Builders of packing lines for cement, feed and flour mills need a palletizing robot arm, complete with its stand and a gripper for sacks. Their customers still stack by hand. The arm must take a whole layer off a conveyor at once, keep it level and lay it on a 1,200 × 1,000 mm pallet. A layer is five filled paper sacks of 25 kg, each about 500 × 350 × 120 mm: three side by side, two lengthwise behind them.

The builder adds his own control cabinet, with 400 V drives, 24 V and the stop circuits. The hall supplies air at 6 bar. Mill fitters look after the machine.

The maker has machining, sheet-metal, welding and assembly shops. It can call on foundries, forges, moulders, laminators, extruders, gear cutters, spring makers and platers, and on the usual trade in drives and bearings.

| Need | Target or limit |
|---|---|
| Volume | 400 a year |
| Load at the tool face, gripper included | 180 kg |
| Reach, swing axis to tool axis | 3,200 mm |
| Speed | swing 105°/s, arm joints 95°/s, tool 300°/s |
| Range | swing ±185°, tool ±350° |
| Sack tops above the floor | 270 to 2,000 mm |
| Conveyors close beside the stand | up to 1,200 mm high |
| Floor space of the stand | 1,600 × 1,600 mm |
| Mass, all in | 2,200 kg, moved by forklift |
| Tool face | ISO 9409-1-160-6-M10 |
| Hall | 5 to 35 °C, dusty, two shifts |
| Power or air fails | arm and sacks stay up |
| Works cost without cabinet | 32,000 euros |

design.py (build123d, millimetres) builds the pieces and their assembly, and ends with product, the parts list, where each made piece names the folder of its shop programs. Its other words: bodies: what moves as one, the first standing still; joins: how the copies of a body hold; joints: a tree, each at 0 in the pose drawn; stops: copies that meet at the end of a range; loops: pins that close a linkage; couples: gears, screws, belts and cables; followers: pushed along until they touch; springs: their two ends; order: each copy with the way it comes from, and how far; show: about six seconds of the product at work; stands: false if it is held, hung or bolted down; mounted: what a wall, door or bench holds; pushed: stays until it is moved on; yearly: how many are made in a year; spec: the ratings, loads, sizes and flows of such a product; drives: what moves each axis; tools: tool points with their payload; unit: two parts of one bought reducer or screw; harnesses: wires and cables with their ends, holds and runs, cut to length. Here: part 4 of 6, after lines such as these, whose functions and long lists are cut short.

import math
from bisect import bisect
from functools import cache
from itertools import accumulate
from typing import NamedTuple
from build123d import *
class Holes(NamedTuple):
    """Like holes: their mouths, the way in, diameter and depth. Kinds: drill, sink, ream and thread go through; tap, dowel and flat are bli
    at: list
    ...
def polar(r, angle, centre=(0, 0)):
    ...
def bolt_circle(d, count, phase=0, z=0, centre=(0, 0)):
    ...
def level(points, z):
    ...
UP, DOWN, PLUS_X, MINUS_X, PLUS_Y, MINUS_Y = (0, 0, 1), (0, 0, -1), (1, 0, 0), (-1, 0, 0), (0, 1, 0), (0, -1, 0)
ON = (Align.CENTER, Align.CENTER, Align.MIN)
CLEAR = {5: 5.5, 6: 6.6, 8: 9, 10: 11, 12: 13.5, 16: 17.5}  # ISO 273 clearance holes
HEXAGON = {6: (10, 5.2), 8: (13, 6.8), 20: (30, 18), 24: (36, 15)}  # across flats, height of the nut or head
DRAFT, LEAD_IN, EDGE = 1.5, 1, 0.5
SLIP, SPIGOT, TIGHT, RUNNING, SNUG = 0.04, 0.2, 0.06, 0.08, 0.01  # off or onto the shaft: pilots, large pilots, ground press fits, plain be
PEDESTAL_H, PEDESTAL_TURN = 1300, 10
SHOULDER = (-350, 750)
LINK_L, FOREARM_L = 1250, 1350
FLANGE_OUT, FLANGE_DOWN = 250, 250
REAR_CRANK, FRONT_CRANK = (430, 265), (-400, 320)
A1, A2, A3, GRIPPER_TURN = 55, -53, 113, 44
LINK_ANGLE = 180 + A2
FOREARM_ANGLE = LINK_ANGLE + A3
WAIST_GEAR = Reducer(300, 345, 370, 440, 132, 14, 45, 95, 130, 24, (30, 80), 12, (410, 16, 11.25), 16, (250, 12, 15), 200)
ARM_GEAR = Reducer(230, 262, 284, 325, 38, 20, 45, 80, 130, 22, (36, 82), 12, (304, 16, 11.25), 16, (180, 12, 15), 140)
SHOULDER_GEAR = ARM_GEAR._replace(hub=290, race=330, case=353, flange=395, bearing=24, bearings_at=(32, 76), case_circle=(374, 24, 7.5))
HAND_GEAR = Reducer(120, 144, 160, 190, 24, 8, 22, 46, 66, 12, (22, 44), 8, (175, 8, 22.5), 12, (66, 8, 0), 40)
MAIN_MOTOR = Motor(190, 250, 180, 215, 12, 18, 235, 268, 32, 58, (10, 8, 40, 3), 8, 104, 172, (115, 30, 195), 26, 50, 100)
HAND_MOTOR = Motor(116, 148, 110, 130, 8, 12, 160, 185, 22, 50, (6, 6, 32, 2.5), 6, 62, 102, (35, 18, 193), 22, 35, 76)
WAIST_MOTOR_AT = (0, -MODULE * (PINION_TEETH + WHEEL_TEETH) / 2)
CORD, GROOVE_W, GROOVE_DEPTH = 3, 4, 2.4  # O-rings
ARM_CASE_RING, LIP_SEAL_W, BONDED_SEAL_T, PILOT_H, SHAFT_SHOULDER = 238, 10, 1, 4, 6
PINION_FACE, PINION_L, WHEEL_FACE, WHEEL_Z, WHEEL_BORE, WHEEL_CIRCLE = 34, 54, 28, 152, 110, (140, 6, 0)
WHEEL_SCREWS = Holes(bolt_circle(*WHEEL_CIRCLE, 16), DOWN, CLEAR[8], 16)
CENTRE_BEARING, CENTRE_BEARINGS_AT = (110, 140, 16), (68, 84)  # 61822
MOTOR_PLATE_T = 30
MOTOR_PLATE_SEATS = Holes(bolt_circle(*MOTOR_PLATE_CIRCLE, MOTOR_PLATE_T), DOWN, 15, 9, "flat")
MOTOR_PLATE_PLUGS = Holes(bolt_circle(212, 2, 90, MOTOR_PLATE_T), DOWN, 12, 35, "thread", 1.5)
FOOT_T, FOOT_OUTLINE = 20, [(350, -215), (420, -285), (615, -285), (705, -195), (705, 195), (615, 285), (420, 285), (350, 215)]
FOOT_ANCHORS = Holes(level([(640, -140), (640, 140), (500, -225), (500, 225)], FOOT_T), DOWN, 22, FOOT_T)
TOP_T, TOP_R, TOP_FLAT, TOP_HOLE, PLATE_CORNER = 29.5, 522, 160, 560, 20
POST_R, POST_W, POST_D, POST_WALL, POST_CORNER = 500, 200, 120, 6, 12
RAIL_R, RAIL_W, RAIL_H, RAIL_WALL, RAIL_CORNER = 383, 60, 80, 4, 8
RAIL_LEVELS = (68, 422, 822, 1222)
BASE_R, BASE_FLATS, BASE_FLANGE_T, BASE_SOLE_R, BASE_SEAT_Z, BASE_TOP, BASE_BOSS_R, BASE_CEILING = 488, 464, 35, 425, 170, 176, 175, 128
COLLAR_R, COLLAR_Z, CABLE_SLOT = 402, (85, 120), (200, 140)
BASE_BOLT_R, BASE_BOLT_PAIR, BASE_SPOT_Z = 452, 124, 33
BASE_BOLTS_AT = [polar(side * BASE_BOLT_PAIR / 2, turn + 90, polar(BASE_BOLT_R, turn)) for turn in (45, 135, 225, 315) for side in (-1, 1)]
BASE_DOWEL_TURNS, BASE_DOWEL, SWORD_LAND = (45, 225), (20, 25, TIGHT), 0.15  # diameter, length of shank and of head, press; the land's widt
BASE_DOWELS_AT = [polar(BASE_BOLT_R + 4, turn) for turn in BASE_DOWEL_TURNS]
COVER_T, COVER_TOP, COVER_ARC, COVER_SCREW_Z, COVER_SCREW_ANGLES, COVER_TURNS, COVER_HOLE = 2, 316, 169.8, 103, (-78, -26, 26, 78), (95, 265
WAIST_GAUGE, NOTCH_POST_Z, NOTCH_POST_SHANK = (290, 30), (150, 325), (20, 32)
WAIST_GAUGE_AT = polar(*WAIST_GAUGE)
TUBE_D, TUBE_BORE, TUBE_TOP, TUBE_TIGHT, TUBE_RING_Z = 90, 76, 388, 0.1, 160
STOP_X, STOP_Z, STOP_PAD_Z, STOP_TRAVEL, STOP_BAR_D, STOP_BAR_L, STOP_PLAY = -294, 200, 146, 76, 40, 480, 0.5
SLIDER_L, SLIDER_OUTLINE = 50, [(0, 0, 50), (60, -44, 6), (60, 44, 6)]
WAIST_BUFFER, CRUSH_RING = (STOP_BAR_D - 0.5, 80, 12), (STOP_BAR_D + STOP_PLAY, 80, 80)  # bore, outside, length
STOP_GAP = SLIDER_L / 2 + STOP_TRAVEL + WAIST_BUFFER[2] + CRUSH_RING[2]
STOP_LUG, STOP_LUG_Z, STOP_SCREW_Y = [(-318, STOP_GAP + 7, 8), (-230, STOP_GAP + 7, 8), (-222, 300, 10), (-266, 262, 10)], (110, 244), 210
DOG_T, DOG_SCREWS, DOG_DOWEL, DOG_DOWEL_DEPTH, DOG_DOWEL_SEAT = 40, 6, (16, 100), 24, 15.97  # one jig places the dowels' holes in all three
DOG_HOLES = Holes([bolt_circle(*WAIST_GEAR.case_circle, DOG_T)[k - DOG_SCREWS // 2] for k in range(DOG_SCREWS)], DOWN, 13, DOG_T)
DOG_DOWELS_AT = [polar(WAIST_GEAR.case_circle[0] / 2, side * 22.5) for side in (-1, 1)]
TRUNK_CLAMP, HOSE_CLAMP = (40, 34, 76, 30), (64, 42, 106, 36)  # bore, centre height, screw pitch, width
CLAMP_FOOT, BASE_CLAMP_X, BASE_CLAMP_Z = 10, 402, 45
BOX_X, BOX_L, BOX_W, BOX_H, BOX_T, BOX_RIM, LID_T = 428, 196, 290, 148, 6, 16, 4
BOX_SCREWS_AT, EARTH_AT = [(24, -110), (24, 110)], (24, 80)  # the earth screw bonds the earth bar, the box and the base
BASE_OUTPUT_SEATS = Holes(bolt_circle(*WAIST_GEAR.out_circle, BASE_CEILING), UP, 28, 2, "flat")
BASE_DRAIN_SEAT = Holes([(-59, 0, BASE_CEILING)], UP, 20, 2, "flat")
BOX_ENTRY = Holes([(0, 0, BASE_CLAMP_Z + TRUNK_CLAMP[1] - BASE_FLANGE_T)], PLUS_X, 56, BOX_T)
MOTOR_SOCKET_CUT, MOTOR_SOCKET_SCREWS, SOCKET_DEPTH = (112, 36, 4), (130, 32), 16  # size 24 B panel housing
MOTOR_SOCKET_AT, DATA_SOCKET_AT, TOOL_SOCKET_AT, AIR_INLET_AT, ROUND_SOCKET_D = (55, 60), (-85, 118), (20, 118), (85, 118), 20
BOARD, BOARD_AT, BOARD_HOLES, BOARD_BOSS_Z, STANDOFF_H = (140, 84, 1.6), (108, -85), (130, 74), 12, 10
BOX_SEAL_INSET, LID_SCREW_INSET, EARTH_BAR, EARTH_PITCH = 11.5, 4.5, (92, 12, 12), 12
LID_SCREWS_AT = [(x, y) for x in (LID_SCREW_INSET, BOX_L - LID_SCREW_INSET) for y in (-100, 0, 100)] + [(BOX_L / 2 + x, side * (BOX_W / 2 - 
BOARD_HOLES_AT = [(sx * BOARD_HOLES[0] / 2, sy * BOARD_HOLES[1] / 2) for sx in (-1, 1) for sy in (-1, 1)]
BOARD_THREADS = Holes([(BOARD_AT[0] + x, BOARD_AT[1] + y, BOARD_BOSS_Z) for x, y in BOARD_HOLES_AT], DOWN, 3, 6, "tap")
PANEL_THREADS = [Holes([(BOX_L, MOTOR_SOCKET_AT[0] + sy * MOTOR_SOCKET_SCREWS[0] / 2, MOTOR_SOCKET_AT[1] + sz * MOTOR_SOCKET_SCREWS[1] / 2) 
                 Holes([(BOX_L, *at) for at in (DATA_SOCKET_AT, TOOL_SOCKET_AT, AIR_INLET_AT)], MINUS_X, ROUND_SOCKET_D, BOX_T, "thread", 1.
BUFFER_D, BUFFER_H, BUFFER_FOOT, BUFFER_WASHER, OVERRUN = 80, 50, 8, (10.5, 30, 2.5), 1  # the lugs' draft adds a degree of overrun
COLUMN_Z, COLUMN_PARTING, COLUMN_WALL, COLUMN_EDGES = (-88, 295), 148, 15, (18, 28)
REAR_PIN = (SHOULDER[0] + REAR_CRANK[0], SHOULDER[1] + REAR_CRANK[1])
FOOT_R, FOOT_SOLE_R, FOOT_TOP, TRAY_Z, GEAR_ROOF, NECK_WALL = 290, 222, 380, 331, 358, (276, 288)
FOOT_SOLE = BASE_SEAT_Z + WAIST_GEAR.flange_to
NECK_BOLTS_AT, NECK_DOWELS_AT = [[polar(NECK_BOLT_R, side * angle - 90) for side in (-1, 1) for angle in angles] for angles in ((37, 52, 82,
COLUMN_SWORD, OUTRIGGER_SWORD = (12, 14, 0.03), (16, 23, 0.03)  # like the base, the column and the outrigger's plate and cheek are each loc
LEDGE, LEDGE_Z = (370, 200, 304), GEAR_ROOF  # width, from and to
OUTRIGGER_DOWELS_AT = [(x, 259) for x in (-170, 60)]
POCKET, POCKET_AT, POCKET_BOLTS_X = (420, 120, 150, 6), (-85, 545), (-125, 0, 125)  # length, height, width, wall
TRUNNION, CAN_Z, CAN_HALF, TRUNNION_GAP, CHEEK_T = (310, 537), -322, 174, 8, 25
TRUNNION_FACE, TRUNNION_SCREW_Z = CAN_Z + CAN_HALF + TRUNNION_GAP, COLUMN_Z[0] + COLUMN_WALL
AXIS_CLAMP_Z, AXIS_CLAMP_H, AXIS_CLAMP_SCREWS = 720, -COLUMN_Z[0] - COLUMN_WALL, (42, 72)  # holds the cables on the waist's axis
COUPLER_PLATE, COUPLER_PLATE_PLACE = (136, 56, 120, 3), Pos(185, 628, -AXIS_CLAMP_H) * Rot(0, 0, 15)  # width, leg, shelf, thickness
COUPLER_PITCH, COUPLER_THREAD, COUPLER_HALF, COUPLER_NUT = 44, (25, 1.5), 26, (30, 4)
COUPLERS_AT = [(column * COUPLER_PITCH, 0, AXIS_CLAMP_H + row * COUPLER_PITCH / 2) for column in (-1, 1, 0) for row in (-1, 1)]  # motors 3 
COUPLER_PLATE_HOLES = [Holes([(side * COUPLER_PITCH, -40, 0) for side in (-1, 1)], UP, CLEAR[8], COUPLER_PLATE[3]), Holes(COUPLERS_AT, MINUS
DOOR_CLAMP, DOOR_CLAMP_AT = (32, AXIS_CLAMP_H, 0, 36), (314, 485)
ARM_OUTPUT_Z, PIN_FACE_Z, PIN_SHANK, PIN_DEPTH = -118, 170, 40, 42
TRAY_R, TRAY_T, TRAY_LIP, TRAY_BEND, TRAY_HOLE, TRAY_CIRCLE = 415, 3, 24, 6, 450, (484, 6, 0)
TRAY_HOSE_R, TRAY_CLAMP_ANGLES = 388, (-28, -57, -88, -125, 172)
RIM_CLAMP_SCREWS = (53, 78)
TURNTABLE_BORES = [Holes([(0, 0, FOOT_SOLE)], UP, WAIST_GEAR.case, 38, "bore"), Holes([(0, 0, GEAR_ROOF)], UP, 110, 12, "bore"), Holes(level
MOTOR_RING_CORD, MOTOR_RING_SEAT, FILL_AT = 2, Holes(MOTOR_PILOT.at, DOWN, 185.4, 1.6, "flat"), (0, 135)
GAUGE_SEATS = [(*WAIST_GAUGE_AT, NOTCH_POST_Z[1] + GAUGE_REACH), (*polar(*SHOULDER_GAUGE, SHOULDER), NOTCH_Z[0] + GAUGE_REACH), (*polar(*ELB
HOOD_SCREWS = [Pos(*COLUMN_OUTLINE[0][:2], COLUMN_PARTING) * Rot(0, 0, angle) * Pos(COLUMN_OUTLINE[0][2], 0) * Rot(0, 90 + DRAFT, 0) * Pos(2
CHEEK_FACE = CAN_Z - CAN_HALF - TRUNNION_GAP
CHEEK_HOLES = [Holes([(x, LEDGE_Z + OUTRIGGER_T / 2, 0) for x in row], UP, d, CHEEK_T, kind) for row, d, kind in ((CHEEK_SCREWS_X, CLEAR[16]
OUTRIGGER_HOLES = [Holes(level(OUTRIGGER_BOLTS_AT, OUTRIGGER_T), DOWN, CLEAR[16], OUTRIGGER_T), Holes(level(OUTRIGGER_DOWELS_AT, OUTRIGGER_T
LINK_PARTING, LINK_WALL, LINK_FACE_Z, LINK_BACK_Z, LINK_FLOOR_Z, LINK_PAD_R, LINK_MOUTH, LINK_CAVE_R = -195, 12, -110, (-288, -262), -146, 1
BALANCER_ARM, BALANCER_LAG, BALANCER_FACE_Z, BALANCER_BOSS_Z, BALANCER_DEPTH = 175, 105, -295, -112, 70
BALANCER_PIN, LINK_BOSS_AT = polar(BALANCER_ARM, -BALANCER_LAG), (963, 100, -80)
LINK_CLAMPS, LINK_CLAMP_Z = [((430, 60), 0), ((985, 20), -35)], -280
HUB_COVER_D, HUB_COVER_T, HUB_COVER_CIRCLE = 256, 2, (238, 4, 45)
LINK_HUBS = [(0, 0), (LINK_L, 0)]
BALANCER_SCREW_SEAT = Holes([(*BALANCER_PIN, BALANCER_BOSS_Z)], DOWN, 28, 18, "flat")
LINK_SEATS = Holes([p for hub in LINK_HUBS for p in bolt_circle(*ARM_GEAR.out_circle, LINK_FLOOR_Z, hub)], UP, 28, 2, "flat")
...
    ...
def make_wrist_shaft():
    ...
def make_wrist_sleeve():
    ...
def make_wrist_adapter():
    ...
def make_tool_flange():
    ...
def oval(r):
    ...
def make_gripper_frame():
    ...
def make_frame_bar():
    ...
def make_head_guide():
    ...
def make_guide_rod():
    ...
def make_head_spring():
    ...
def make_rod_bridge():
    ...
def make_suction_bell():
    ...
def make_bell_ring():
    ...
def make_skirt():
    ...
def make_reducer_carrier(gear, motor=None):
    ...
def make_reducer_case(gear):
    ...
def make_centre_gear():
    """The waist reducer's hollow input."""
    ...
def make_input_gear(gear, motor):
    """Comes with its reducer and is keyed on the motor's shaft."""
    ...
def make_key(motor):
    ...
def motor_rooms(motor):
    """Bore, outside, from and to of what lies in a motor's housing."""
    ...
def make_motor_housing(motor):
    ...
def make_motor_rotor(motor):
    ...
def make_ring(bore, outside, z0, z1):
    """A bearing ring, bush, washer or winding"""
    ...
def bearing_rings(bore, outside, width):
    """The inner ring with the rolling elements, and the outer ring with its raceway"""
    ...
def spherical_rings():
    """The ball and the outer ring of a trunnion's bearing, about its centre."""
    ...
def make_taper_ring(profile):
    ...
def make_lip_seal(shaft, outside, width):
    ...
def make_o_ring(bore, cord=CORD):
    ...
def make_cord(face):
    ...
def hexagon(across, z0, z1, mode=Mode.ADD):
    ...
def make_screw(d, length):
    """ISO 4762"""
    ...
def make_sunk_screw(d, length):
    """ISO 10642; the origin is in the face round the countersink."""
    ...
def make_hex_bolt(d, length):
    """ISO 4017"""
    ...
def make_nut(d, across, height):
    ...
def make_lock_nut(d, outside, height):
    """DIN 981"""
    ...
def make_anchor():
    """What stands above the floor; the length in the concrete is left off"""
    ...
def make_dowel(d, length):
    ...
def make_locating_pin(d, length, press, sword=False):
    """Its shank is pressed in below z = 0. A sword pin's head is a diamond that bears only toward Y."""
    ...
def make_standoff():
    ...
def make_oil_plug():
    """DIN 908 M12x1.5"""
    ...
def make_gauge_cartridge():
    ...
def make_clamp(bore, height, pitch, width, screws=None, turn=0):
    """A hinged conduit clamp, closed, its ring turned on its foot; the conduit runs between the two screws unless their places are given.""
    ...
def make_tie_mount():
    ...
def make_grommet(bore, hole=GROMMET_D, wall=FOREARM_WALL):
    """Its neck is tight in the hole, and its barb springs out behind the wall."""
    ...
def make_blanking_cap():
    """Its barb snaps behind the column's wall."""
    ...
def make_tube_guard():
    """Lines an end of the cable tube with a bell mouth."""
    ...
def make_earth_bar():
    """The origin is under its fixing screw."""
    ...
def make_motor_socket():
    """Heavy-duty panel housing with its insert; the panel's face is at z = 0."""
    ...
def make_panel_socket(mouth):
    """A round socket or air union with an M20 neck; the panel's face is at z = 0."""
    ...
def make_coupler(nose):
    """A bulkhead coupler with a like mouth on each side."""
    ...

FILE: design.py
def splitter_thread():
    return Holes([(0, 0, -SPLITTER[0])], UP, ROUND_SOCKET_D, SPLITTER[0], "flat", 1.5)


def make_air_splitter():
    """A Y piece with a swivel nut."""
    depth, length, pitch = SPLITTER
    with BuildPart() as splitter:
        hexagon(24, -depth, 4)
        extrude(Pos(0, 0, 4) * outline([(side * pitch / 2, 0, PORT_R[1]) for side in (-1, 1)]), length - 4)
        drill(splitter_thread())
    return splitter.part


def unit_threads(pitch, turn=0):
    return Holes(bolt_circle(pitch, 2, turn), UP, 6, 12, "tap")


def make_junction_box():
    """Couples the tool's air and signal lines; both run along X."""
    with BuildPart() as box:
        extrude(pad(*JUNCTION[:2], 8), JUNCTION[2])
        fillet(box.faces().sort_by(Axis.Z)[-1].edges(), 4)
        with Locations(*[Pos(0, side * JUNCTION_PORT[0], JUNCTION_PORT[1]) * Rot(0, 90, 0) for side in (-1, 1)]):
            Cylinder(PORT_R[0], JUNCTION[0] + 2 * PORT_L)
        drill(unit_threads(JUNCTION_PITCH))
    return box.part


def make_union_rotor():
    """Piloted and dowelled on the tool flange and in the gripper's frame; its air port and its lead look toward +X."""
    face, journal, outside = UNION_R
    pilot, low, high = (TOOL_PILOT - SLIP) / 2, UNION_Z[0] - 0.1, UNION_Z[1] + 0.1
    with BuildPart() as rotor:
        revolve(half_section([(DRAIN_WAY / 2, FRAME_Z), (journal + 8, FRAME_Z), (journal + 8, low), (journal, low), (journal, high), (journal + 4, high), (journal + 4, -1), (face, 0), (DRAIN_WAY / 2, 0)], 0), Axis.Z)
        revolve(ring(DRAIN_WAY, 2 * pilot, FRAME_Z - 6, 6, LEAD_IN), Axis.Z)
        for (y, z), r in zip(VALVE_INLETS, PORT_R):
            extrude(Plane.YZ.offset(outside) * disc(r, (y, FRAME_Z + z)), face - outside)
        drill(Holes(bolt_circle(*TOOL_CIRCLE), DOWN, CLEAR[10], -FRAME_Z), *[Holes([(*TOOL_DOWEL_AT, z)], along, 10, 13, "dowel") for z, along in ((0, DOWN), (FRAME_Z, UP))])
    return rotor.part


def make_union_stator():
    """Runs on the rotor alone; its fork has a millimetre of play on the bracket."""
    radius, top, angles = UNION_PORT
    length, width, height = UNION_FORK
    with BuildPart() as stator:
        revolve(ring(2 * UNION_R[1] + RUNNING, 2 * UNION_R[2], *UNION_Z, EDGE), Axis.Z)
        with Locations(*[(ADAPTER_R - 1, side * (BRACKET_W + width + 1) / 2, UNION_Z[1] - 1) for side in (-1, 1)]):
            Box(length, width, height - UNION_Z[1], align=(Align.MIN, *ON[1:]))
        for angle, r in zip(angles, PORT_R):
            extrude(Pos(0, 0, top) * disc(r, polar(radius, angle)), UNION_Z[1] - 8 - top)
    return stator.part


def suction_port():
    return Holes([(0, 0, -FRAME_T)], UP, SUCTION_THREAD[0], ELBOW[2] + 3, "tap", SUCTION_THREAD[1])


def make_ejector():
    """Air and lead come in at -X, and the suction port is underneath."""
    with BuildPart() as ejector:
        Box(*EJECTOR, align=ON)
        fillet(ejector.edges().filter_by(Axis.Y).group_by(Axis.Z)[-1], 8)
        for side in (-1, 1):
            extrude(Plane.XZ.offset(side * EJECTOR[1] / 2) * pad(EJECTOR[0] - 40, 28, 8, (0, 40)), 2, both=True, mode=Mode.SUBTRACT)
        with Locations(*[Pos(-EJECTOR[0] / 2, 0, z) * Rot(0, 90, 0) for z in EJECTOR_PORTS_Z]):
            Cylinder(7, 2 * PORT_L)
        revolve(ring(0, SUCTION_BOSS_D, -FRAME_T, 1), Axis.Z)
        drill(unit_threads(EJECTOR_PITCH), suction_port())
    return ejector.part


def make_valve_terminal():
    """Five valves on a manifold with its bus node; all ports look toward -X."""
    with BuildPart() as terminal:
        extrude(pad(*VALVES[:2], 5), VALVES[2] - 30)
        with Locations(*[(0, y, 0) for y in VALVE_OUTLETS_Y]):
            Box(VALVES[0], 22, VALVES[2], align=ON)
        with Locations(*[Pos(-VALVES[0] / 2, y, z) * Rot(0, 90, 0) for y, z in [(y, z) for y in VALVE_OUTLETS_Y for z in VALVE_OUTLETS_Z] + VALVE_INLETS[1:]]):
            Cylinder(PORT_R[1], 2 * PORT_L)
        extrude(Plane.YZ.offset(-VALVES[0] / 2) * disc(PORT_R[0], VALVE_INLETS[0]), -PORT_L)
        drill(unit_threads(VALVE_PITCH, 90))
    return terminal.part


def make_vacuum_fitting():
    """A swivel elbow; the hose leaves along +X."""
    height, reach, thread = ELBOW
    with BuildPart() as fitting:
        revolve(half_section([(0, -thread), (SUCTION_THREAD[0] / 2, -thread), (SUCTION_THREAD[0] / 2, 0), (15.5, 0), (15.5, height + 15), (0, height + 15)]), Axis.Z)
        hexagon(32, 0, 8)
        extrude(Plane.YZ * disc(14, (0, height)), reach)
        drill(Holes([(0, 0, -thread)], UP, SUCTION_BORE + 1, thread + height + 10, "flat"), Holes([(reach, 0, height)], MINUS_X, SUCTION_BORE, reach, "flat"))
    return fitting.part


def make_sack_sensor():
    with BuildPart() as sensor:
        revolve(half_section([(0, -40), (SENSOR_D / 2, -40), (SENSOR_D / 2, 20), (6, 20), (6, SENSOR_H), (0, SENSOR_H)]), Axis.Z)
        hexagon(24, 0, 4)
    return sensor.part


FLIP = Rot(180, 0, 0)
PEDESTAL = [Rot(0, 0, PEDESTAL_TURN + 90 * k) for k in range(4)]
WAIST = Pos(0, 0, PEDESTAL_H)
BASE = WAIST * Rot(0, 0, A1)
BOX = BASE * Pos(BOX_X, 0, BASE_FLANGE_T)

PANEL = BOX * Plane.YZ.offset(BOX_L).location
BOARD_PLACE = BOX * Pos(*BOARD_AT, BOARD_BOSS_Z + STANDOFF_H)
EARTH_PLACE = BOX * Pos(*EARTH_AT, BOX_T)
STOP = BASE * Pos(STOP_X, 0, STOP_Z) * Rot(90, 0, 0)
COLUMN = WAIST * Rot(90, 0, 0)
LINK = COLUMN * Pos(*SHOULDER) * Rot(0, 0, LINK_ANGLE)
FOREARM = LINK * Pos(LINK_L, 0) * Rot(0, 0, A3)
LEVER = FOREARM * Rot(0, 0, -FOREARM_ANGLE)
WRIST = FOREARM * Pos(FOREARM_L, 0) * Rot(0, 0, -FOREARM_ANGLE)
HAND = WRIST * Pos(-FLANGE_OUT, 0) * SIDE_ON * Rot(0, 0, 90)
GRIPPER = HAND * Pos(0, 0, -FLANGE_DOWN) * Rot(0, 0, GRIPPER_TURN - 90)
UNION = HAND * Pos(0, 0, -FLANGE_DOWN) * Rot(0, 0, BRACKET_TURN - 90)
CAN = COLUMN * Pos(*TRUNNION, CAN_Z) * Rot(0, 0, CAN_ANGLE)
CAN_AXIS = CAN * Rot(0, 90, 0)
# Waist, shoulder, elbow and flange in turn
CASES = [WAIST * Pos(0, 0, BASE_SEAT_Z), COLUMN * Pos(*SHOULDER, ARM_OUTPUT_Z), FOREARM * Pos(0, 0, ARM_OUTPUT_Z) * Rot(0, 0, ELBOW_MOTOR_TURN), HAND * Pos(0, 0, HAND_OUTPUT_Z)]
CARRIERS = [BASE * Pos(0, 0, BASE_SEAT_Z), *[LINK * Pos(*hub, ARM_OUTPUT_Z) for hub in LINK_HUBS], GRIPPER * Pos(0, 0, FLANGE_DOWN + HAND_OUTPUT_Z)]
MOTOR_PLATES = [case * Pos(0, 0, ARM_GEAR.length) for case in CASES[1:3]]
MOTORS = [WAIST * Pos(*WAIST_MOTOR_AT, FOOT_TOP), *[plate * Pos(0, 0, MOTOR_PLATE_T) for plate in MOTOR_PLATES], HAND * Pos(0, 0, HAND_MOTOR_Z)]
ROTORS = [motor * Rot(0, 0, -90) for motor in MOTORS]
CENTRE_GEAR = CASES[0] * Rot(0, 0, -90)
# Rear rod below and above, front rod above and below, counterbalance: each with X along its rod
PIVOTS = [COLUMN * Pos(*REAR_PIN, PIN_FACE_Z) * Rot(0, 0, LINK_ANGLE), LEVER * Pos(*REAR_CRANK, PIN_FACE_Z) * Rot(0, 0, LINK_ANGLE), LEVER * Pos(*FRONT_CRANK, PIN_FACE_Z) * Rot(0, 0, FOREARM_ANGLE),
          WRIST * Pos(*FRONT_CRANK, PIN_FACE_Z) * Rot(0, 0, FOREARM_ANGLE + 180), CAN * Pos(CAN_REACH, 0, BALANCER_FACE_Z - CAN_Z) * Rot(0, 180, 0)]
POCKETS = [COLUMN * Pos(*POCKET_AT, COLUMN_Z[1]), COLUMN * Pos(*POCKET_AT, CHEEK_FACE - CHEEK_T) * FLIP]
TRUNK_CLAMP_PLACE = BASE * Pos(BASE_CLAMP_X, 0, BASE_CLAMP_Z)
AXIS_CLAMP_PLACE = COLUMN * Pos(0, AXIS_CLAMP_Z, -AXIS_CLAMP_H) * Rot(0, 0, 90)
DOOR_CLAMP_PLACE = COLUMN * Pos(*DOOR_CLAMP_AT, -AXIS_CLAMP_H) * Rot(0, 0, 90)
COUPLERS = [COLUMN * COUPLER_PLATE_PLACE * Pos(*at) * SIDE_ON for at in COUPLERS_AT]
SPLITTERS = [PANEL * Pos(*AIR_INLET_AT, -SOCKET_DEPTH) * FLIP, COUPLERS[5] * Pos(0, 0, COUPLER_HALF) * Rot(0, 0, 90)]
LOCATING_PINS = [BASE * Pos(*at) * Rot(0, 0, turn) for at, turn in zip(BASE_DOWELS_AT, BASE_DOWEL_TURNS)]
BUFFERS = [LINK * place for place in LINK_BUFFERS] + [LEVER * place for place in LEVER_BUFFERS]
TRUNNIONS = [COLUMN * Pos(*TRUNNION, TRUNNION_FACE) * FLIP, COLUMN * Pos(*TRUNNION, CHEEK_FACE)]
CHEEK = COLUMN * Pos(0, 0, CHEEK_FACE - CHEEK_T)
RIM_CLAMPS = [WAIST * Pos(*polar(TRAY_HOSE_R, angle), TRAY_Z) * Rot(0, 0, angle + 90) for angle in TRAY_CLAMP_ANGLES]
HOSE_CLAMPS = [*[LINK * Pos(*at, LINK_CLAMP_Z) * Rot(0, 0, turn) * FLIP for at, turn in LINK_CLAMPS],
               *[FOREARM * Pos(*at, BARREL_Z[0]) for at in RAIL_CLAMPS_AT], UNION * Pos(BRACKET_CLAMP_R, 0, BRACKET_Z[1]) * Rot(0, 0, 90)]
BOOM_CLAMP = FOREARM * Pos(BOOM_X, BOOM_CLAMP_Y, BOOM_Z - BOOM_H) * FLIP
CLAMP_EARS, TRUNK_EARS, WRIST_EARS = [[(0, side * pitch / 2) for side in (-1, 1)] for _, _, pitch, _ in (HOSE_CLAMP, TRUNK_CLAMP, WRIST_CLAMP)]
RIM_EARS, AXIS_EARS = [[(0, y) for y in screws] for screws in (RIM_CLAMP_SCREWS, AXIS_CLAMP_SCREWS)]
GROMMET_PLACES = [FOREARM * Plane(at, z_dir=out).location for at, out, _ in GROMMETS]
JUNCTION_PLACE = FOREARM * Pos(*JUNCTION_AT, BARREL_Z[0])
EJECTOR_PLACES = [GRIPPER * Pos(x, y, FRAME_Z) * Rot(0, 0, turn) for x, y, turn in EJECTORS]
VALVE_PLACE = GRIPPER * Pos(*VALVES_AT, FRAME_Z)
GUIDES = [GRIPPER * Pos(*at, FRAME_Z) for at in RODS_AT]
BELLS = [GRIPPER * Pos(x, y, BELL_TOP - BELL_H) * Rot(0, 0, turn) for x, y, turn in HEADS]
PORTS = [GRIPPER * Pos(*HEADS[head - 1][:2], BELL_TOP) * Rot(0, 0, turn) for head, _, turn in sorted(SUCTION_LINES)]
EJECTOR_ELBOWS = [GRIPPER * Pos(x, y, FRAME_Z - FRAME_T) * Rot(0, 0, turn) * FLIP for (x, y, _), (_, turn, _) in zip(EJECTORS, SUCTION_LINES)]


def each(frames, points, piece, turn=Location()):
    """Copies of a piece at these points of each frame."""
    return [frame * Pos(*point) * turn * piece for frame in frames for point in points]


def at_height(z):
    return [(0, 0, z)]


if __name__ == "__main__":
    HERE, BOTH_WAYS = at_height(0), (Location(), FLIP)
    main, small = motor_rooms(MAIN_MOTOR), motor_rooms(HAND_MOTOR)
    plug, cartridge, nut, lock_nut = make_oil_plug(), make_gauge_cartridge(), make_nut(8, *HEXAGON[8]), make_lock_nut(30, 45, 7)
    tip = [FOREARM * Pos(FOREARM_L, 0) * side for side in BOTH_WAYS]
    assembly = Compound(children=[
        *each(PEDESTAL, HERE, make_foot_plate()),  # Foot plate
        *each(PEDESTAL, FOOT_ANCHORS.at, make_anchor()),  # Floor anchor
        *each(PEDESTAL, [(POST_R - POST_D / 2, 0, FOOT_T)], make_post()),  # Post
        *each([side * Rot(0, 0, -45) for side in PEDESTAL], [(0, RAIL_R, z) for z in RAIL_LEVELS], make_rail()),  # Rail
        BASE * Pos(0, 0, -TOP_T) * make_top_plate(),  # Top plate-1

        BASE * make_base(),  # Base-1
        LOCATING_PINS[0] * make_locating_pin(*BASE_DOWEL),  # Base dowel-1
        LOCATING_PINS[1] * make_locating_pin(*BASE_DOWEL, sword=True),  # Sword pin-1
        *each([BASE], level(BASE_BOLTS_AT, BASE_SPOT_Z), make_ring(25, 44, 0, 4)),  # Base washer
        *each([BASE], level(BASE_BOLTS_AT, BASE_SPOT_Z + 4), make_hex_bolt(24, 65)),  # Base bolt
        BASE * make_cable_tube(),  # Cable tube-1
        BASE * Pos(0, 0, TUBE_RING_Z) * make_o_ring(TUBE_D - 5),  # Tube O-ring-1
        *each([BASE * Pos(0, 0, BASE_CEILING) * FLIP, BASE * Pos(0, 0, TUBE_TOP)], HERE, make_tube_guard()),  # Tube guard
        BASE * Pos(*WAIST_GAUGE_AT) * Rot(0, 0, WAIST_GAUGE[1]) * make_notch_post(),  # Notch post-1
        STOP * Pos(0, 0, -STOP_BAR_L / 2) * make_stop_bar(),  # Stop bar-1
        STOP * make_stop_slider(),  # Stop slider-1
        *each([STOP * side for side in BOTH_WAYS], at_height(SLIDER_L / 2 + STOP_TRAVEL), make_waist_buffer()),  # Waist buffer
        *each([STOP * side for side in BOTH_WAYS], at_height(STOP_GAP), make_ring(*CRUSH_RING[:2], -CRUSH_RING[2], 0)),  # Crush ring
        BASE * Pos(STOP_X, STOP_SCREW_Y, STOP_LUG_Z[1]) * make_screw(8, 45),  # Stop bar screw-1
        *each([BASE * Rot(0, 0, turn) for turn in COVER_TURNS], HERE, make_base_cover()),  # Base cover
        *each([BASE * Rot(0, 0, turn + a) for turn in COVER_TURNS for a in COVER_SCREW_ANGLES], [(COLLAR_R + COVER_T, 0, COVER_SCREW_Z)], make_screw(6, 12), Rot(0, 90, 0)),  # Base cover screw
        BOX * make_connector_box(),  # Connector box-1
        BOX * Pos(*BOX_ENTRY.at[0]) * Rot(0, -90, 0) * make_grommet(TRUNK_CLAMP[0], BOX_ENTRY.d, BOX_T),  # Box grommet-1
        *each([BOX], level(BOX_SCREWS_AT, BOX_T), make_screw(8, 20)),  # Box screw
        BOX * Pos(0, 0, BOX_H - GROOVE_DEPTH / 2) * make_cord(box_outline(BOX_SEAL_INSET)),  # Box seal-1
        BOX * Pos(0, 0, BOX_H) * make_box_lid(),  # Box lid-1
        *each([BOX], level(LID_SCREWS_AT, BOX_H + LID_T), make_screw(4, 12)),  # Box lid screw
        PANEL * Pos(*MOTOR_SOCKET_AT) * make_motor_socket(),  # Motor socket-1
        *each([BOX * Pos(4, 0, 0)], PANEL_THREADS[0].at, make_screw(4, 10), Rot(0, 90, 0)),  # Socket screw
        PANEL * Pos(*DATA_SOCKET_AT) * make_panel_socket(19),  # Data socket-1
        PANEL * Pos(*TOOL_SOCKET_AT) * make_panel_socket(19),  # Tool socket-1
        PANEL * Pos(*AIR_INLET_AT) * make_panel_socket(AIR_HOSE_D),  # Air inlet-1
        EARTH_PLACE * make_earth_bar(),  # Earth bar-1
        EARTH_PLACE * Pos(0, 0, EARTH_BAR[2]) * make_ring(6.4, 11, 0, 1),  # Earth lock washer-1
        EARTH_PLACE * Pos(0, 0, EARTH_BAR[2] + 1) * make_screw(6, 30),  # Earth screw-1
        *each([BOX], BOARD_THREADS.at, make_standoff()),  # Standoff
        BOARD_PLACE * make_resolver_board(),  # Resolver board-1
        *each([BOARD_PLACE], level(BOARD_HOLES_AT, BOARD[2]), make_screw(3, 6)),  # Board screw

        CASES[0] * make_reducer_case(WAIST_GEAR),  # Waist reducer case-1
        CARRIERS[0] * make_reducer_carrier(WAIST_GEAR),  # Waist reducer carrier-1
        *each(CASES[:1], [(0, 0, z) for z in WAIST_GEAR.bearings_at], make_ring(WAIST_GEAR.hub, WAIST_GEAR.race, 0, WAIST_GEAR.bearing)),  # Waist reducer bearing
        *each(CASES[:1], at_height(WAIST_GEAR.case_from), make_lip_seal(WAIST_GEAR.hub, WAIST_GEAR.race, LIP_SEAL_W)),  # Waist reducer seal
        CENTRE_GEAR * make_centre_gear(),  # Waist reducer input-1
        *each([CENTRE_GEAR], [(0, 0, z) for z in CENTRE_BEARINGS_AT], bearing_rings(*CENTRE_BEARING)[0]),  # Centre bearing inner
        *each(CARRIERS[:1], [(0, 0, z) for z in CENTRE_BEARINGS_AT], bearing_rings(*CENTRE_BEARING)[1]),  # Centre bearing outer
        CENTRE_GEAR * Pos(0, 0, WHEEL_Z) * make_waist_wheel(),  # Waist wheel-1
        *each([CENTRE_GEAR * Pos(0, 0, WHEEL_Z)], WHEEL_SCREWS.at, make_screw(8, 30)),  # Wheel screw
        ROTORS[0] * Pos(0, 0, -SHAFT_SHOULDER - PINION_L) * make_waist_pinion(),  # Waist pinion-1
        ROTORS[0] * Pos(0, 0, -SHAFT_SHOULDER - PINION_L - 4) * make_ring(9, 44, 0, 4),  # Pinion washer-1
        ROTORS[0] * Pos(0, 0, -SHAFT_SHOULDER - PINION_L - 4) * FLIP * make_screw(8, 25),  # Pinion screw-1
        CASES[0] * Pos(0, 0, WAIST_GEAR.flange_to + 10) * make_o_ring(WAIST_GEAR.case - 5),  # Waist case O-ring-1
        CARRIERS[0] * Pos(0, 0, GROOVE_DEPTH / 2) * make_o_ring(WAIST_GEAR.face_ring),  # Waist face O-ring-1
        *each([BASE * Pos(0, 0, 2)], BASE_OUTPUT_SEATS.at, make_screw(16, 65), FLIP),  # Waist carrier screw
        *each(CASES[:1], bolt_circle(*WAIST_GEAR.case_circle, WAIST_GEAR.flange_from)[DOG_SCREWS // 2:-DOG_SCREWS // 2], make_screw(12, 70), FLIP),  # Waist case screw
        CASES[0] * Pos(0, 0, WAIST_GEAR.flange_from - DOG_T) * make_stop_dog(),  # Stop dog-1
        *each([CASES[0] * Pos(0, 0, WAIST_GEAR.flange_from - 2 * DOG_T)], DOG_HOLES.at, make_screw(12, 110), FLIP),  # Dog screw
        *each([WAIST], level(DOG_DOWELS_AT, FOOT_SOLE + DOG_DOWEL_DEPTH), make_dowel(DOG_DOWEL[0] + SNUG, DOG_DOWEL[1]), FLIP),  # Dog dowel

        CASES[1] * make_reducer_case(SHOULDER_GEAR),  # Shoulder reducer case-1
        CARRIERS[1] * make_reducer_carrier(SHOULDER_GEAR, MAIN_MOTOR),  # Shoulder reducer carrier-1
        *each(CASES[1:2], [(0, 0, z) for z in SHOULDER_GEAR.bearings_at], make_ring(SHOULDER_GEAR.hub, SHOULDER_GEAR.race, 0, SHOULDER_GEAR.bearing)),  # Shoulder reducer bearing
        *each(CASES[1:2], at_height(SHOULDER_GEAR.case_from), make_lip_seal(SHOULDER_GEAR.hub, SHOULDER_GEAR.race, LIP_SEAL_W)),  # Shoulder reducer seal
        ROTORS[1] * make_input_gear(SHOULDER_GEAR, MAIN_MOTOR),  # Shoulder reducer input-1
        CASES[2] * make_reducer_case(ARM_GEAR),  # Arm reducer case-1
        CARRIERS[2] * make_reducer_carrier(ARM_GEAR, MAIN_MOTOR),  # Arm reducer carrier-1
        *each(CASES[2:3], [(0, 0, z) for z in ARM_GEAR.bearings_at], make_ring(ARM_GEAR.hub, ARM_GEAR.race, 0, ARM_GEAR.bearing)),  # Arm reducer bearing
        *each(CASES[2:3], at_height(ARM_GEAR.case_from), make_lip_seal(ARM_GEAR.hub, ARM_GEAR.race, LIP_SEAL_W)),  # Arm reducer seal
        ROTORS[2] * make_input_gear(ARM_GEAR, MAIN_MOTOR),  # Arm reducer input-1
        *each(ROTORS[1:3], at_height(-MAIN_MOTOR.gear_end), make_ring(8.7, 14, 0, BONDED_SEAL_T), FLIP),  # Arm sealing washer
        *each(ROTORS[1:3], at_height(-MAIN_MOTOR.gear_end - BONDED_SEAL_T), make_screw(8, 60), FLIP),  # Arm input screw
        *each(MOTOR_PLATES, at_height(-GROOVE_DEPTH / 2), make_o_ring(ARM_CASE_RING)),  # Arm case O-ring
        *each(CARRIERS[1:3], at_height(GROOVE_DEPTH / 2), make_o_ring(ARM_GEAR.face_ring)),  # Arm face O-ring
        *each(MOTOR_PLATES, HERE, make_motor_plate()),  # Motor plate
        *each(MOTOR_PLATES, at_height(3), make_lip_seal(MAIN_MOTOR.gear_hub, 72, 8), FLIP),  # Arm input seal
        *each([plate * Pos(0, 0, -MOTOR_PLATE_SEATS.depth) for plate in MOTOR_PLATES], MOTOR_PLATE_SEATS.at, make_screw(8, 35)),  # Motor plate screw
        *each(MOTOR_PLATES, MOTOR_PLATE_PLUGS.at, plug),  # Oil plug
        *each(CASES[1:2], bolt_circle(*SHOULDER_GEAR.case_circle, SHOULDER_GEAR.flange_from), make_screw(12, 55), FLIP),  # Shoulder case screw
        *each(CASES[2:3], bolt_circle(*ARM_GEAR.case_circle, ARM_GEAR.flange_from), make_screw(12, 150), FLIP),  # Elbow case screw
        *each([LINK * Pos(0, 0, 2)], LINK_SEATS.at, make_screw(16, 50), FLIP),  # Arm carrier screw

        *each(MOTORS[:3], HERE, make_motor_housing(MAIN_MOTOR)),  # Main motor housing
        *each(MOTORS[:3], HERE, make_ring(*main["stator"])),  # Main motor stator
        *each(MOTORS[:3], HERE, make_ring(*main["brake"])),  # Main motor brake
        *each(MOTORS[:3], HERE, make_ring(*main["resolver"])),  # Main motor resolver
        *each(MOTORS[:3], HERE, make_ring(*main["front bearing"])),  # Main motor front bearing
        *each(MOTORS[:3], HERE, make_ring(*main["rear bearing"])),  # Main motor rear bearing
        *each(ROTORS[:3], HERE, make_motor_rotor(MAIN_MOTOR)),  # Main motor rotor
        *each(ROTORS[:3], HERE, make_key(MAIN_MOTOR)),  # Main key
        *each(MOTORS[:3], bolt_circle(MAIN_MOTOR.circle, 4, 45, MAIN_MOTOR.flange), make_screw(12, 40)),  # Main motor screw

        WAIST * make_turntable(),  # Turntable-1
        COLUMN * make_column(),  # Column-1
        *each([WAIST], level(NECK_BOLTS_AT, TRAY_Z + TURNTABLE_BORES[2].depth), make_screw(16, 55), FLIP),  # Column screw
        WAIST * Pos(*NECK_DOWELS_AT[0], FOOT_TOP - 16) * make_dowel(12, 30),  # Column dowel-1
        WAIST * Pos(*NECK_DOWELS_AT[1], FOOT_TOP) * make_locating_pin(*COLUMN_SWORD, sword=True),  # Column sword pin-1
        WAIST * Pos(0, 0, GEAR_ROOF + 12) * FLIP * make_lip_seal(TUBE_D, 110, 12),  # Tube seal-1
        MOTORS[0] * Pos(0, 0, -MOTOR_RING_SEAT.depth / 2) * make_o_ring(MAIN_MOTOR.pilot, MOTOR_RING_CORD),  # Waist motor O-ring-1
        WAIST * Pos(*FILL_AT, FOOT_TOP) * plug,  # Oil plug
        *each([BASE * Pos(0, 0, 2)], BASE_DRAIN_SEAT.at, plug, FLIP),  # Oil plug
        WAIST * Pos(0, 0, TRAY_Z) * make_hose_tray(),  # Hose tray-1
        *each([WAIST], bolt_circle(*TRAY_CIRCLE, TRAY_Z - TRAY_T), make_screw(8, 16), FLIP),  # Tray screw
        *[frame * Pos(*seat) * cartridge for frame, seat in zip((WAIST, COLUMN, FOREARM), GAUGE_SEATS)],  # Gauge cartridge
        COLUMN * Pos(*TRUNNION, COLUMN_Z[1]) * make_blanking_cap(),  # Access cap-1
        *each([COLUMN * place for place in HOOD_SCREWS], HERE, make_screw(16, 25)),  # Hood screw
        *each(POCKETS, HERE, make_fork_pocket()),  # Fork pocket
        *each(POCKETS, [(x, 0, POCKET[3]) for x in POCKET_BOLTS_X], make_screw(16, 30)),  # Pocket screw
        COLUMN * COUPLER_PLATE_PLACE * make_coupler_plate(),  # Coupler plate-1
        *each([COLUMN * COUPLER_PLATE_PLACE * Pos(0, 0, COUPLER_PLATE[3])], COUPLER_PLATE_HOLES[0].at, make_screw(8, 16)),  # Coupler plate screw
        *each(COUPLERS[:2], HERE, make_coupler(23)),  # Motor coupler
        *each(COUPLERS[2:4], HERE, make_coupler(23)),  # Resolver coupler
        COUPLERS[4] * make_coupler(12),  # Bus coupler-1
        COUPLERS[5] * make_coupler(ROUND_SOCKET_D),  # Air coupler-1
        *each(SPLITTERS, HERE, make_air_splitter()),  # Air splitter
        *each(COUPLERS, at_height(-COUPLER_PLATE[3]), make_nut(COUPLER_THREAD[0], *COUPLER_NUT), FLIP),  # Coupler nut

        WAIST * Pos(0, 0, LEDGE_Z) * make_outrigger_plate(),  # Outrigger plate-1
        *each([WAIST * Pos(0, 0, LEDGE_Z)], OUTRIGGER_HOLES[0].at, make_screw(16, 65)),  # Outrigger screw
        WAIST * Pos(*OUTRIGGER_DOWELS_AT[0], LEDGE_Z - 24) * make_dowel(16, 50),  # Outrigger dowel-1
        WAIST * Pos(*OUTRIGGER_DOWELS_AT[1], LEDGE_Z) * make_locating_pin(*OUTRIGGER_SWORD, sword=True),  # Outrigger sword pin-1
        CHEEK * make_outrigger_cheek(),  # Outrigger cheek-1
        *each([CHEEK], CHEEK_HOLES[0].at, make_screw(16, 55), FLIP),  # Cheek screw
        CHEEK * Pos(*CHEEK_HOLES[1].at[0][:2], 2) * make_dowel(16, 50),  # Cheek dowel-1
        CHEEK * Pos(*CHEEK_HOLES[1].at[1][:2], CHEEK_T) * FLIP * make_locating_pin(*OUTRIGGER_SWORD, sword=True),  # Cheek sword pin-1
        *each(TRUNNIONS, HERE, make_trunnion_pin()),  # Trunnion pin
        COLUMN * Pos(*TRUNNION, TRUNNION_SCREW_Z) * make_sunk_screw(16, 65),  # Inner trunnion screw-1
        CHEEK * Pos(*TRUNNION) * make_ring(*TRUNNION_WASHER[:2], -TRUNNION_WASHER[2], 0),  # Trunnion washer-1
        CHEEK * Pos(*TRUNNION, -TRUNNION_WASHER[2]) * FLIP * make_screw(16, 30),  # Outer trunnion screw-1
        *each(TRUNNIONS, at_height(TRUNNION_GAP + TRUNNION_BEARING[3] / 2), spherical_rings()[0]),  # Trunnion bearing inner
        *each(TRUNNIONS, at_height(TRUNNION_GAP + TRUNNION_BEARING[3] / 2), spherical_rings()[1]),  # Trunnion bearing outer
        CAN * make_spring_can(),  # Spring can-1
        CAN_AXIS * make_rod_guide(),  # Rod guide-1
        *each([CAN_AXIS], at_height(ROD_GUIDE_X[1] - BUSH_SEAT) + at_height(ROD_GUIDE_X[0] + BUSH_SEAT - BUSH_L), make_ring(ROD_D, BUSH_D, 0, BUSH_L)),  # Rod bush
        CAN_AXIS * Pos(0, 0, CAN_FLOOR - FLOOR_PLATE_T) * FLIP * make_floor_plate(),  # Floor plate-1
        CAN_AXIS * Pos(0, 0, PISTON_X + PISTON_HUB) * make_piston_rod(),  # Piston rod-1

        CAN_AXIS * Pos(0, 0, PISTON_X) * make_spring_plate(),  # Spring plate-1
        CAN_AXIS * Pos(0, 0, PISTON_X + PISTON_HUB - PISTON_WEB) * FLIP * make_nut(*PISTON_NUT),  # Spring plate nut-1
        CAN_AXIS * Pos(0, 0, OUTER_SPAN[0]) * make_outer_spring(),  # Outer spring-1
        CAN_AXIS * Pos(0, 0, INNER_SPAN[0]) * make_inner_spring(),  # Inner spring-1
        *each([CAN_AXIS], at_height(OUTER_SPAN[1]) + at_height(OUTER_SPAN[0] - SEAT_T), make_outer_seat()),  # Outer seat
        *each([CAN_AXIS], at_height(INNER_SPAN[1]) + at_height(INNER_SPAN[0] - SEAT_T), make_inner_seat()),  # Inner seat
        CAN_AXIS * Pos(0, 0, CAN_BACK - CAN_LID_T) * make_can_lid(),  # Can lid-1
        *each([CAN_AXIS], bolt_circle(*CAN_LID_CIRCLE, CAN_BACK - CAN_LID_T), make_screw(12, 35), FLIP),  # Can lid screw
        PIVOTS[4] * Pos(0, 0, EYE_GAP) * make_balancer_eye(),  # Balancer eye-1

        LINK * make_link_arm(),  # Link arm-1
        *each([LINK], [(*hub, z - HUB_COVER_T) for hub, z in zip(LINK_HUBS, LINK_BACK_Z)], make_hub_cover()),  # Hub cover
        *each([LINK * Pos(*hub, z) for hub, z in zip(LINK_HUBS, LINK_BACK_Z)], bolt_circle(*HUB_COVER_CIRCLE, -HUB_COVER_T), make_screw(6, 12), FLIP),  # Hub cover screw
        *each([LINK * Pos(0, 0, 2)], LINK_PLUG_SEATS.at, plug, FLIP),  # Oil plug
        PIVOTS[4] * make_balancer_pin(),  # Balancer pin-1
        LINK * Pos(*BALANCER_PIN, BALANCER_BOSS_Z - BALANCER_SCREW_SEAT.depth) * make_screw(16, 120),  # Balancer pin screw-1
        *each(BUFFERS, HERE, make_buffer()),  # Buffer
        *each(BUFFERS, at_height(BUFFER_FOOT), make_ring(*BUFFER_WASHER[:2], 0, BUFFER_WASHER[2])),  # Buffer washer
        *each(BUFFERS, at_height(BUFFER_FOOT + BUFFER_WASHER[2]), make_screw(10, 25)),  # Buffer screw

        FOREARM * make_forearm(),  # Forearm-1
        FOREARM * make_lever_hub(),  # Lever hub-1
        *each([FOREARM], [(0, 0, LEVER_Z[0] + k * LEVER_BEARING[2]) for k in range(2)], bearing_rings(*LEVER_BEARING)[0]),  # Lever bearing inner
        *each([LEVER], [(0, 0, LEVER_Z[0] + k * LEVER_BEARING[2]) for k in range(2)], bearing_rings(*LEVER_BEARING)[1]),  # Lever bearing outer
        FOREARM * Pos(0, 0, BEARINGS_END) * make_hub_ring(),  # Hub ring-1
        *each([FOREARM], bolt_circle(*HUB_RING_CIRCLE, BEARINGS_END + HUB_RING[2]), make_screw(6, 16)),  # Hub ring screw
        LEVER * make_elbow_lever(),  # Elbow lever-1
        LEVER * Pos(0, 0, LEVER_Z[0] - LEVER_RING[2]) * make_lever_ring(),  # Lever ring-1
        *each([LEVER], bolt_circle(*LEVER_RING_CIRCLE, LEVER_Z[0] - LEVER_RING[2]), make_screw(6, 20), FLIP),  # Lever ring screw

        PIVOTS[0] * Pos(0, 0, EYE_GAP) * make_rear_rod(),  # Rear rod-1
        *each(PIVOTS[2:4], at_height(EYE_GAP), make_rod_eye()),  # Rod eye
        PIVOTS[2] * Pos(EYE_NECK, 0, EYE_GAP + EYE_T / 2) * make_front_rod_tube(),  # Front rod tube-1
        *each([PIVOTS[0], *PIVOTS[2:4]], HERE, make_pivot_pin()),  # Pivot pin
        PIVOTS[1] * make_balancer_pin(),  # Balancer pin-2
        LEVER * Pos(*REAR_CRANK, LEVER_Z[0]) * make_ring(*TRUNNION_WASHER[:2], -TRUNNION_WASHER[2], 0),  # Trunnion washer-2
        LEVER * Pos(*REAR_CRANK, LEVER_Z[0] - TRUNNION_WASHER[2]) * FLIP * make_screw(16, 40),  # Crank pin screw-1
        *each(PIVOTS, at_height(PIN_COLLAR), bearing_rings(*PIN_BEARING)[0]),  # Pivot bearing inner
        *each(PIVOTS, at_height(PIN_COLLAR), bearing_rings(*PIN_BEARING)[1]),  # Pivot bearing outer
        *each(PIVOTS, at_height(PIN_COLLAR + PIN_BEARING[2]), lock_nut),  # Pivot nut
        *each(PIVOTS, at_height(EYE_GAP + EYE_T), make_pivot_cap()),  # Pivot cap
        *each([pivot * Pos(0, 0, EYE_GAP + EYE_T - CAP_SEATS.depth) for pivot in PIVOTS], CAP_SEATS.at, make_screw(6, 16)),  # Cap screw

        WRIST * make_wrist_housing(),  # Wrist housing-1
        WRIST * make_wrist_shaft(),  # Wrist shaft-1
        *each([WRIST * Pos(0, 0, -WRIST_SHAFT_SEATS.depth)], WRIST_SHAFT_SEATS.at, make_screw(6, 16)),  # Wrist shaft screw
        WRIST * make_wrist_sleeve(),  # Wrist sleeve-1
        WRIST * Pos(0, 0, SLEEVE_END) * FLIP * make_lock_nut(35, 52, 8),  # Wrist nut-1
        *each(tip, at_height(TIP_SHOULDER), make_taper_ring(TAPER_CUP)),  # Wrist bearing outer
        *each(tip, at_height(TIP_SHOULDER), make_taper_ring(TAPER_CONE)),  # Wrist bearing inner
        *each(tip, at_height(TIP_HALF - 1), make_lip_seal(50, TAPER_BEARING[1], 8), FLIP),  # Wrist seal
        HAND * make_wrist_adapter(),  # Wrist adapter-1
        HAND * Pos(0, 0, -139) * FLIP * make_lip_seal(HAND_MOTOR.gear_hub, 52, 7),  # Hand input seal-1
        *each([HAND], ADAPTER_GAUGE.at, cartridge, Rot(0, 90, 0)),  # Gauge cartridge
        CASES[3] * make_reducer_case(HAND_GEAR),  # Hand reducer case-1
        CARRIERS[3] * make_reducer_carrier(HAND_GEAR, HAND_MOTOR),  # Hand reducer carrier-1
        *each(CASES[3:], [(0, 0, z) for z in HAND_GEAR.bearings_at], make_ring(HAND_GEAR.hub, HAND_GEAR.race, 0, HAND_GEAR.bearing)),  # Hand reducer bearing
        *each(CASES[3:], at_height(HAND_GEAR.case_from), make_lip_seal(HAND_GEAR.hub, HAND_GEAR.race, LIP_SEAL_W)),  # Hand reducer seal
        ROTORS[3] * make_input_gear(HAND_GEAR, HAND_MOTOR),  # Hand reducer input-1
        ROTORS[3] * Pos(0, 0, -HAND_MOTOR.gear_end) * FLIP * make_ring(6.7, 11, 0, BONDED_SEAL_T),  # Hand sealing washer-1
        ROTORS[3] * Pos(0, 0, -HAND_MOTOR.gear_end - BONDED_SEAL_T) * FLIP * make_screw(6, 40),  # Hand input screw-1
        CASES[3] * Pos(0, 0, HAND_GEAR.flange_to + 10) * make_o_ring(HAND_GEAR.case - 5),  # Hand case O-ring-1
        CARRIERS[3] * Pos(0, 0, GROOVE_DEPTH / 2) * make_o_ring(HAND_GEAR.face_ring),  # Hand face O-ring-1
        *each(CASES[3:], bolt_circle(*HAND_GEAR.case_circle, HAND_GEAR.flange_from), make_screw(8, 80), FLIP),  # Hand case screw
        MOTORS[3] * make_motor_housing(HAND_MOTOR),  # Hand motor housing-1
        MOTORS[3] * make_ring(*small["stator"]),  # Hand motor stator-1
        MOTORS[3] * make_ring(*small["brake"]),  # Hand motor brake-1
        MOTORS[3] * make_ring(*small["resolver"]),  # Hand motor resolver-1
        MOTORS[3] * make_ring(*small["front bearing"]),  # Hand motor front bearing-1
        MOTORS[3] * make_ring(*small["rear bearing"]),  # Hand motor rear bearing-1
        ROTORS[3] * make_motor_rotor(HAND_MOTOR),  # Hand motor rotor-1
        ROTORS[3] * make_key(HAND_MOTOR),  # Hand key-1
        *each(MOTORS[3:], bolt_circle(HAND_MOTOR.circle, 4, 45, HAND_MOTOR.flange), make_screw(8, 25)),  # Hand motor screw
        GRIPPER * make_tool_flange(),  # Tool flange-1
        *each([GRIPPER], TOOL_FLANGE_SCREWS.at, make_screw(12, 30), FLIP),  # Tool flange screw
        GRIPPER * Pos(*CARRIER_DOWEL_AT, TOOL_FLANGE_SCREWS.at[0][2] + TOOL_FLANGE_SCREWS.depth) * Rot(0, 0, CARRIER_DOWEL_TURN) * FLIP * make_locating_pin(*TOOL_SWORD, sword=True),  # Carrier dowel-1
        GRIPPER * Pos(0, 0, 14) * FLIP * plug,  # Oil plug
        HAND * Pos(*ADAPTER_FILL_AT) * Rot(0, 90, 0) * plug,  # Oil plug
        *[GRIPPER * Pos(*TOOL_DOWEL_AT, z) * Rot(0, 0, 90) * turn * make_locating_pin(*TOOL_SWORD, sword=True) for z, turn in ((0, FLIP), (FRAME_Z, Location()))],  # Tool dowel

        GRIPPER * Pos(0, 0, FRAME_Z) * make_gripper_frame(),  # Gripper frame-1
        *each([GRIPPER], bolt_circle(*TOOL_CIRCLE, FRAME_Z - FRAME_T), make_screw(10, 100), FLIP),  # Gripper screw
        *each([GRIPPER], [(0, side * BAR_Y, FRAME_Z) for side in (-1, 1)], make_frame_bar()),  # Frame bar
        *each([GRIPPER], level(BAR_SCREWS_AT, FRAME_Z - FRAME_T), make_screw(8, 30), FLIP),  # Bar screw
        *each([GRIPPER], TIE_MOUNTS_AT, make_tie_mount()),  # Tie mount
        *each(EJECTOR_PLACES, HERE, make_ejector()),  # Ejector
        VALVE_PLACE * make_valve_terminal(),  # Valve terminal-1
        *each([GRIPPER], level(UNIT_SCREWS_AT, FRAME_Z - FRAME_T), make_screw(6, 20), FLIP),  # Unit screw
        GRIPPER * Pos(*SENSOR_AT, FRAME_Z) * make_sack_sensor(),  # Sack sensor-1
        *each(GUIDES, HERE, make_head_guide()),  # Head guide
        *each(GUIDES, HEAD_GUIDE_HOLES.at, make_screw(6, 20)),  # Guide screw
        *each(GUIDES, at_height(GUIDE_ENDS[0] + 1) + at_height(GUIDE_ENDS[1] - GUIDE_BUSH[1] - 1), make_ring(GUIDE_D + SLIP, GUIDE_BUSH[0], 0, GUIDE_BUSH[1])),  # Guide bush
        *each([GRIPPER], level(RODS_AT, BELL_TOP), make_guide_rod()),  # Guide rod
        *each([GRIPPER], level(RODS_AT, BELL_TOP), make_head_spring()),  # Head spring
        *each(BELLS, [(0, 0, BELL_H + GUIDE_TOP - BELL_TOP)], make_rod_bridge()),  # Rod bridge
        *each([GRIPPER], level(RODS_AT, GUIDE_TOP + BRIDGE_T), make_screw(10, 180)),  # Bridge screw
        *each(BELLS, HERE, make_suction_bell()),  # Suction bell
        *each(BELLS, at_height(GROOVE_DEPTH / 2), make_cord(oval(BELL_SEAL_R))),  # Bell seal
        *each(BELLS, HERE, make_bell_ring()),  # Bell ring
        *each(BELLS, level(BELL_SCREWS_AT, BELL_RIM[1]), make_screw(5, 16)),  # Bell screw
        *each(BELLS, at_height(-BELL_RING[2]), make_skirt()),  # Skirt
        *each(PORTS + EJECTOR_ELBOWS, HERE, make_vacuum_fitting()),  # Vacuum fitting

        FOREARM * Pos(0, 0, BARREL_Z[0] - HOSE_RAIL_T) * make_hose_rail(),  # Hose rail-1
        *each([FOREARM], level(RAIL_PADS_AT, BARREL_Z[0] - HOSE_RAIL_T), make_screw(8, 20), FLIP),  # Hose rail screw
        *each([FOREARM], level(RAIL_RIM_AT + JUNCTION_SCREWS_AT, BARREL_Z[0] - HOSE_RAIL_T), make_screw(6, 16), FLIP),  # Small rail screw
        JUNCTION_PLACE * make_junction_box(),  # Junction box-1
        FOREARM * Pos(BOOM_X, 0, BOOM_Z) * make_hose_boom(),  # Hose boom-1
        *each([FOREARM], [(BOOM_X, y, BOOM_Z - BOOM_H) for y in BOOM_SCREWS_Y], make_screw(8, 40), FLIP),  # Boom screw
        TRUNK_CLAMP_PLACE * make_clamp(*TRUNK_CLAMP),  # Trunk clamp-1
        AXIS_CLAMP_PLACE * make_clamp(TRUNK_CLAMP[0], AXIS_CLAMP_H, *TRUNK_CLAMP[2:], AXIS_CLAMP_SCREWS),  # Axis clamp-1
        *each(RIM_CLAMPS, HERE, make_clamp(*HOSE_CLAMP, RIM_CLAMP_SCREWS)),  # Rim clamp
        *each(HOSE_CLAMPS, HERE, make_clamp(*HOSE_CLAMP)),  # Hose clamp
        BOOM_CLAMP * make_clamp(*HOSE_CLAMP, turn=BOOM_CLAMP_TURN),  # Boom clamp-1
        *each([TRUNK_CLAMP_PLACE], level(TRUNK_EARS, CLAMP_FOOT), make_screw(8, 25)),  # Trunk clamp screw
        *each([AXIS_CLAMP_PLACE], level(AXIS_EARS, -COLUMN_WALL), make_screw(8, 35), FLIP),  # Axis clamp screw
        *each([AXIS_CLAMP_PLACE], level(AXIS_EARS, CLAMP_FOOT), nut),  # Axis clamp nut
        DOOR_CLAMP_PLACE * make_clamp(*DOOR_CLAMP, AXIS_CLAMP_SCREWS, -90),  # Door clamp-1
        *each([DOOR_CLAMP_PLACE], level(AXIS_EARS, CLAMP_FOOT), make_screw(8, 25)),  # Door clamp screw
        WRIST * WRIST_BRACKET_PLACE * make_wrist_bracket(),  # Wrist bracket-1
        *each([WRIST * WRIST_BRACKET_PLACE * Pos(0, 0, WRIST_BRACKET[3])], WRIST_BRACKET_HOLES[0].at, make_screw(8, 20)),  # Wrist bracket screw
        WRIST * WRIST_CLAMP_SEAT * make_clamp(*WRIST_CLAMP),  # Wrist clamp-1
        *each([WRIST * WRIST_CLAMP_SEAT], level(WRIST_EARS, CLAMP_FOOT), make_screw(8, 25)),  # Wrist clamp screw
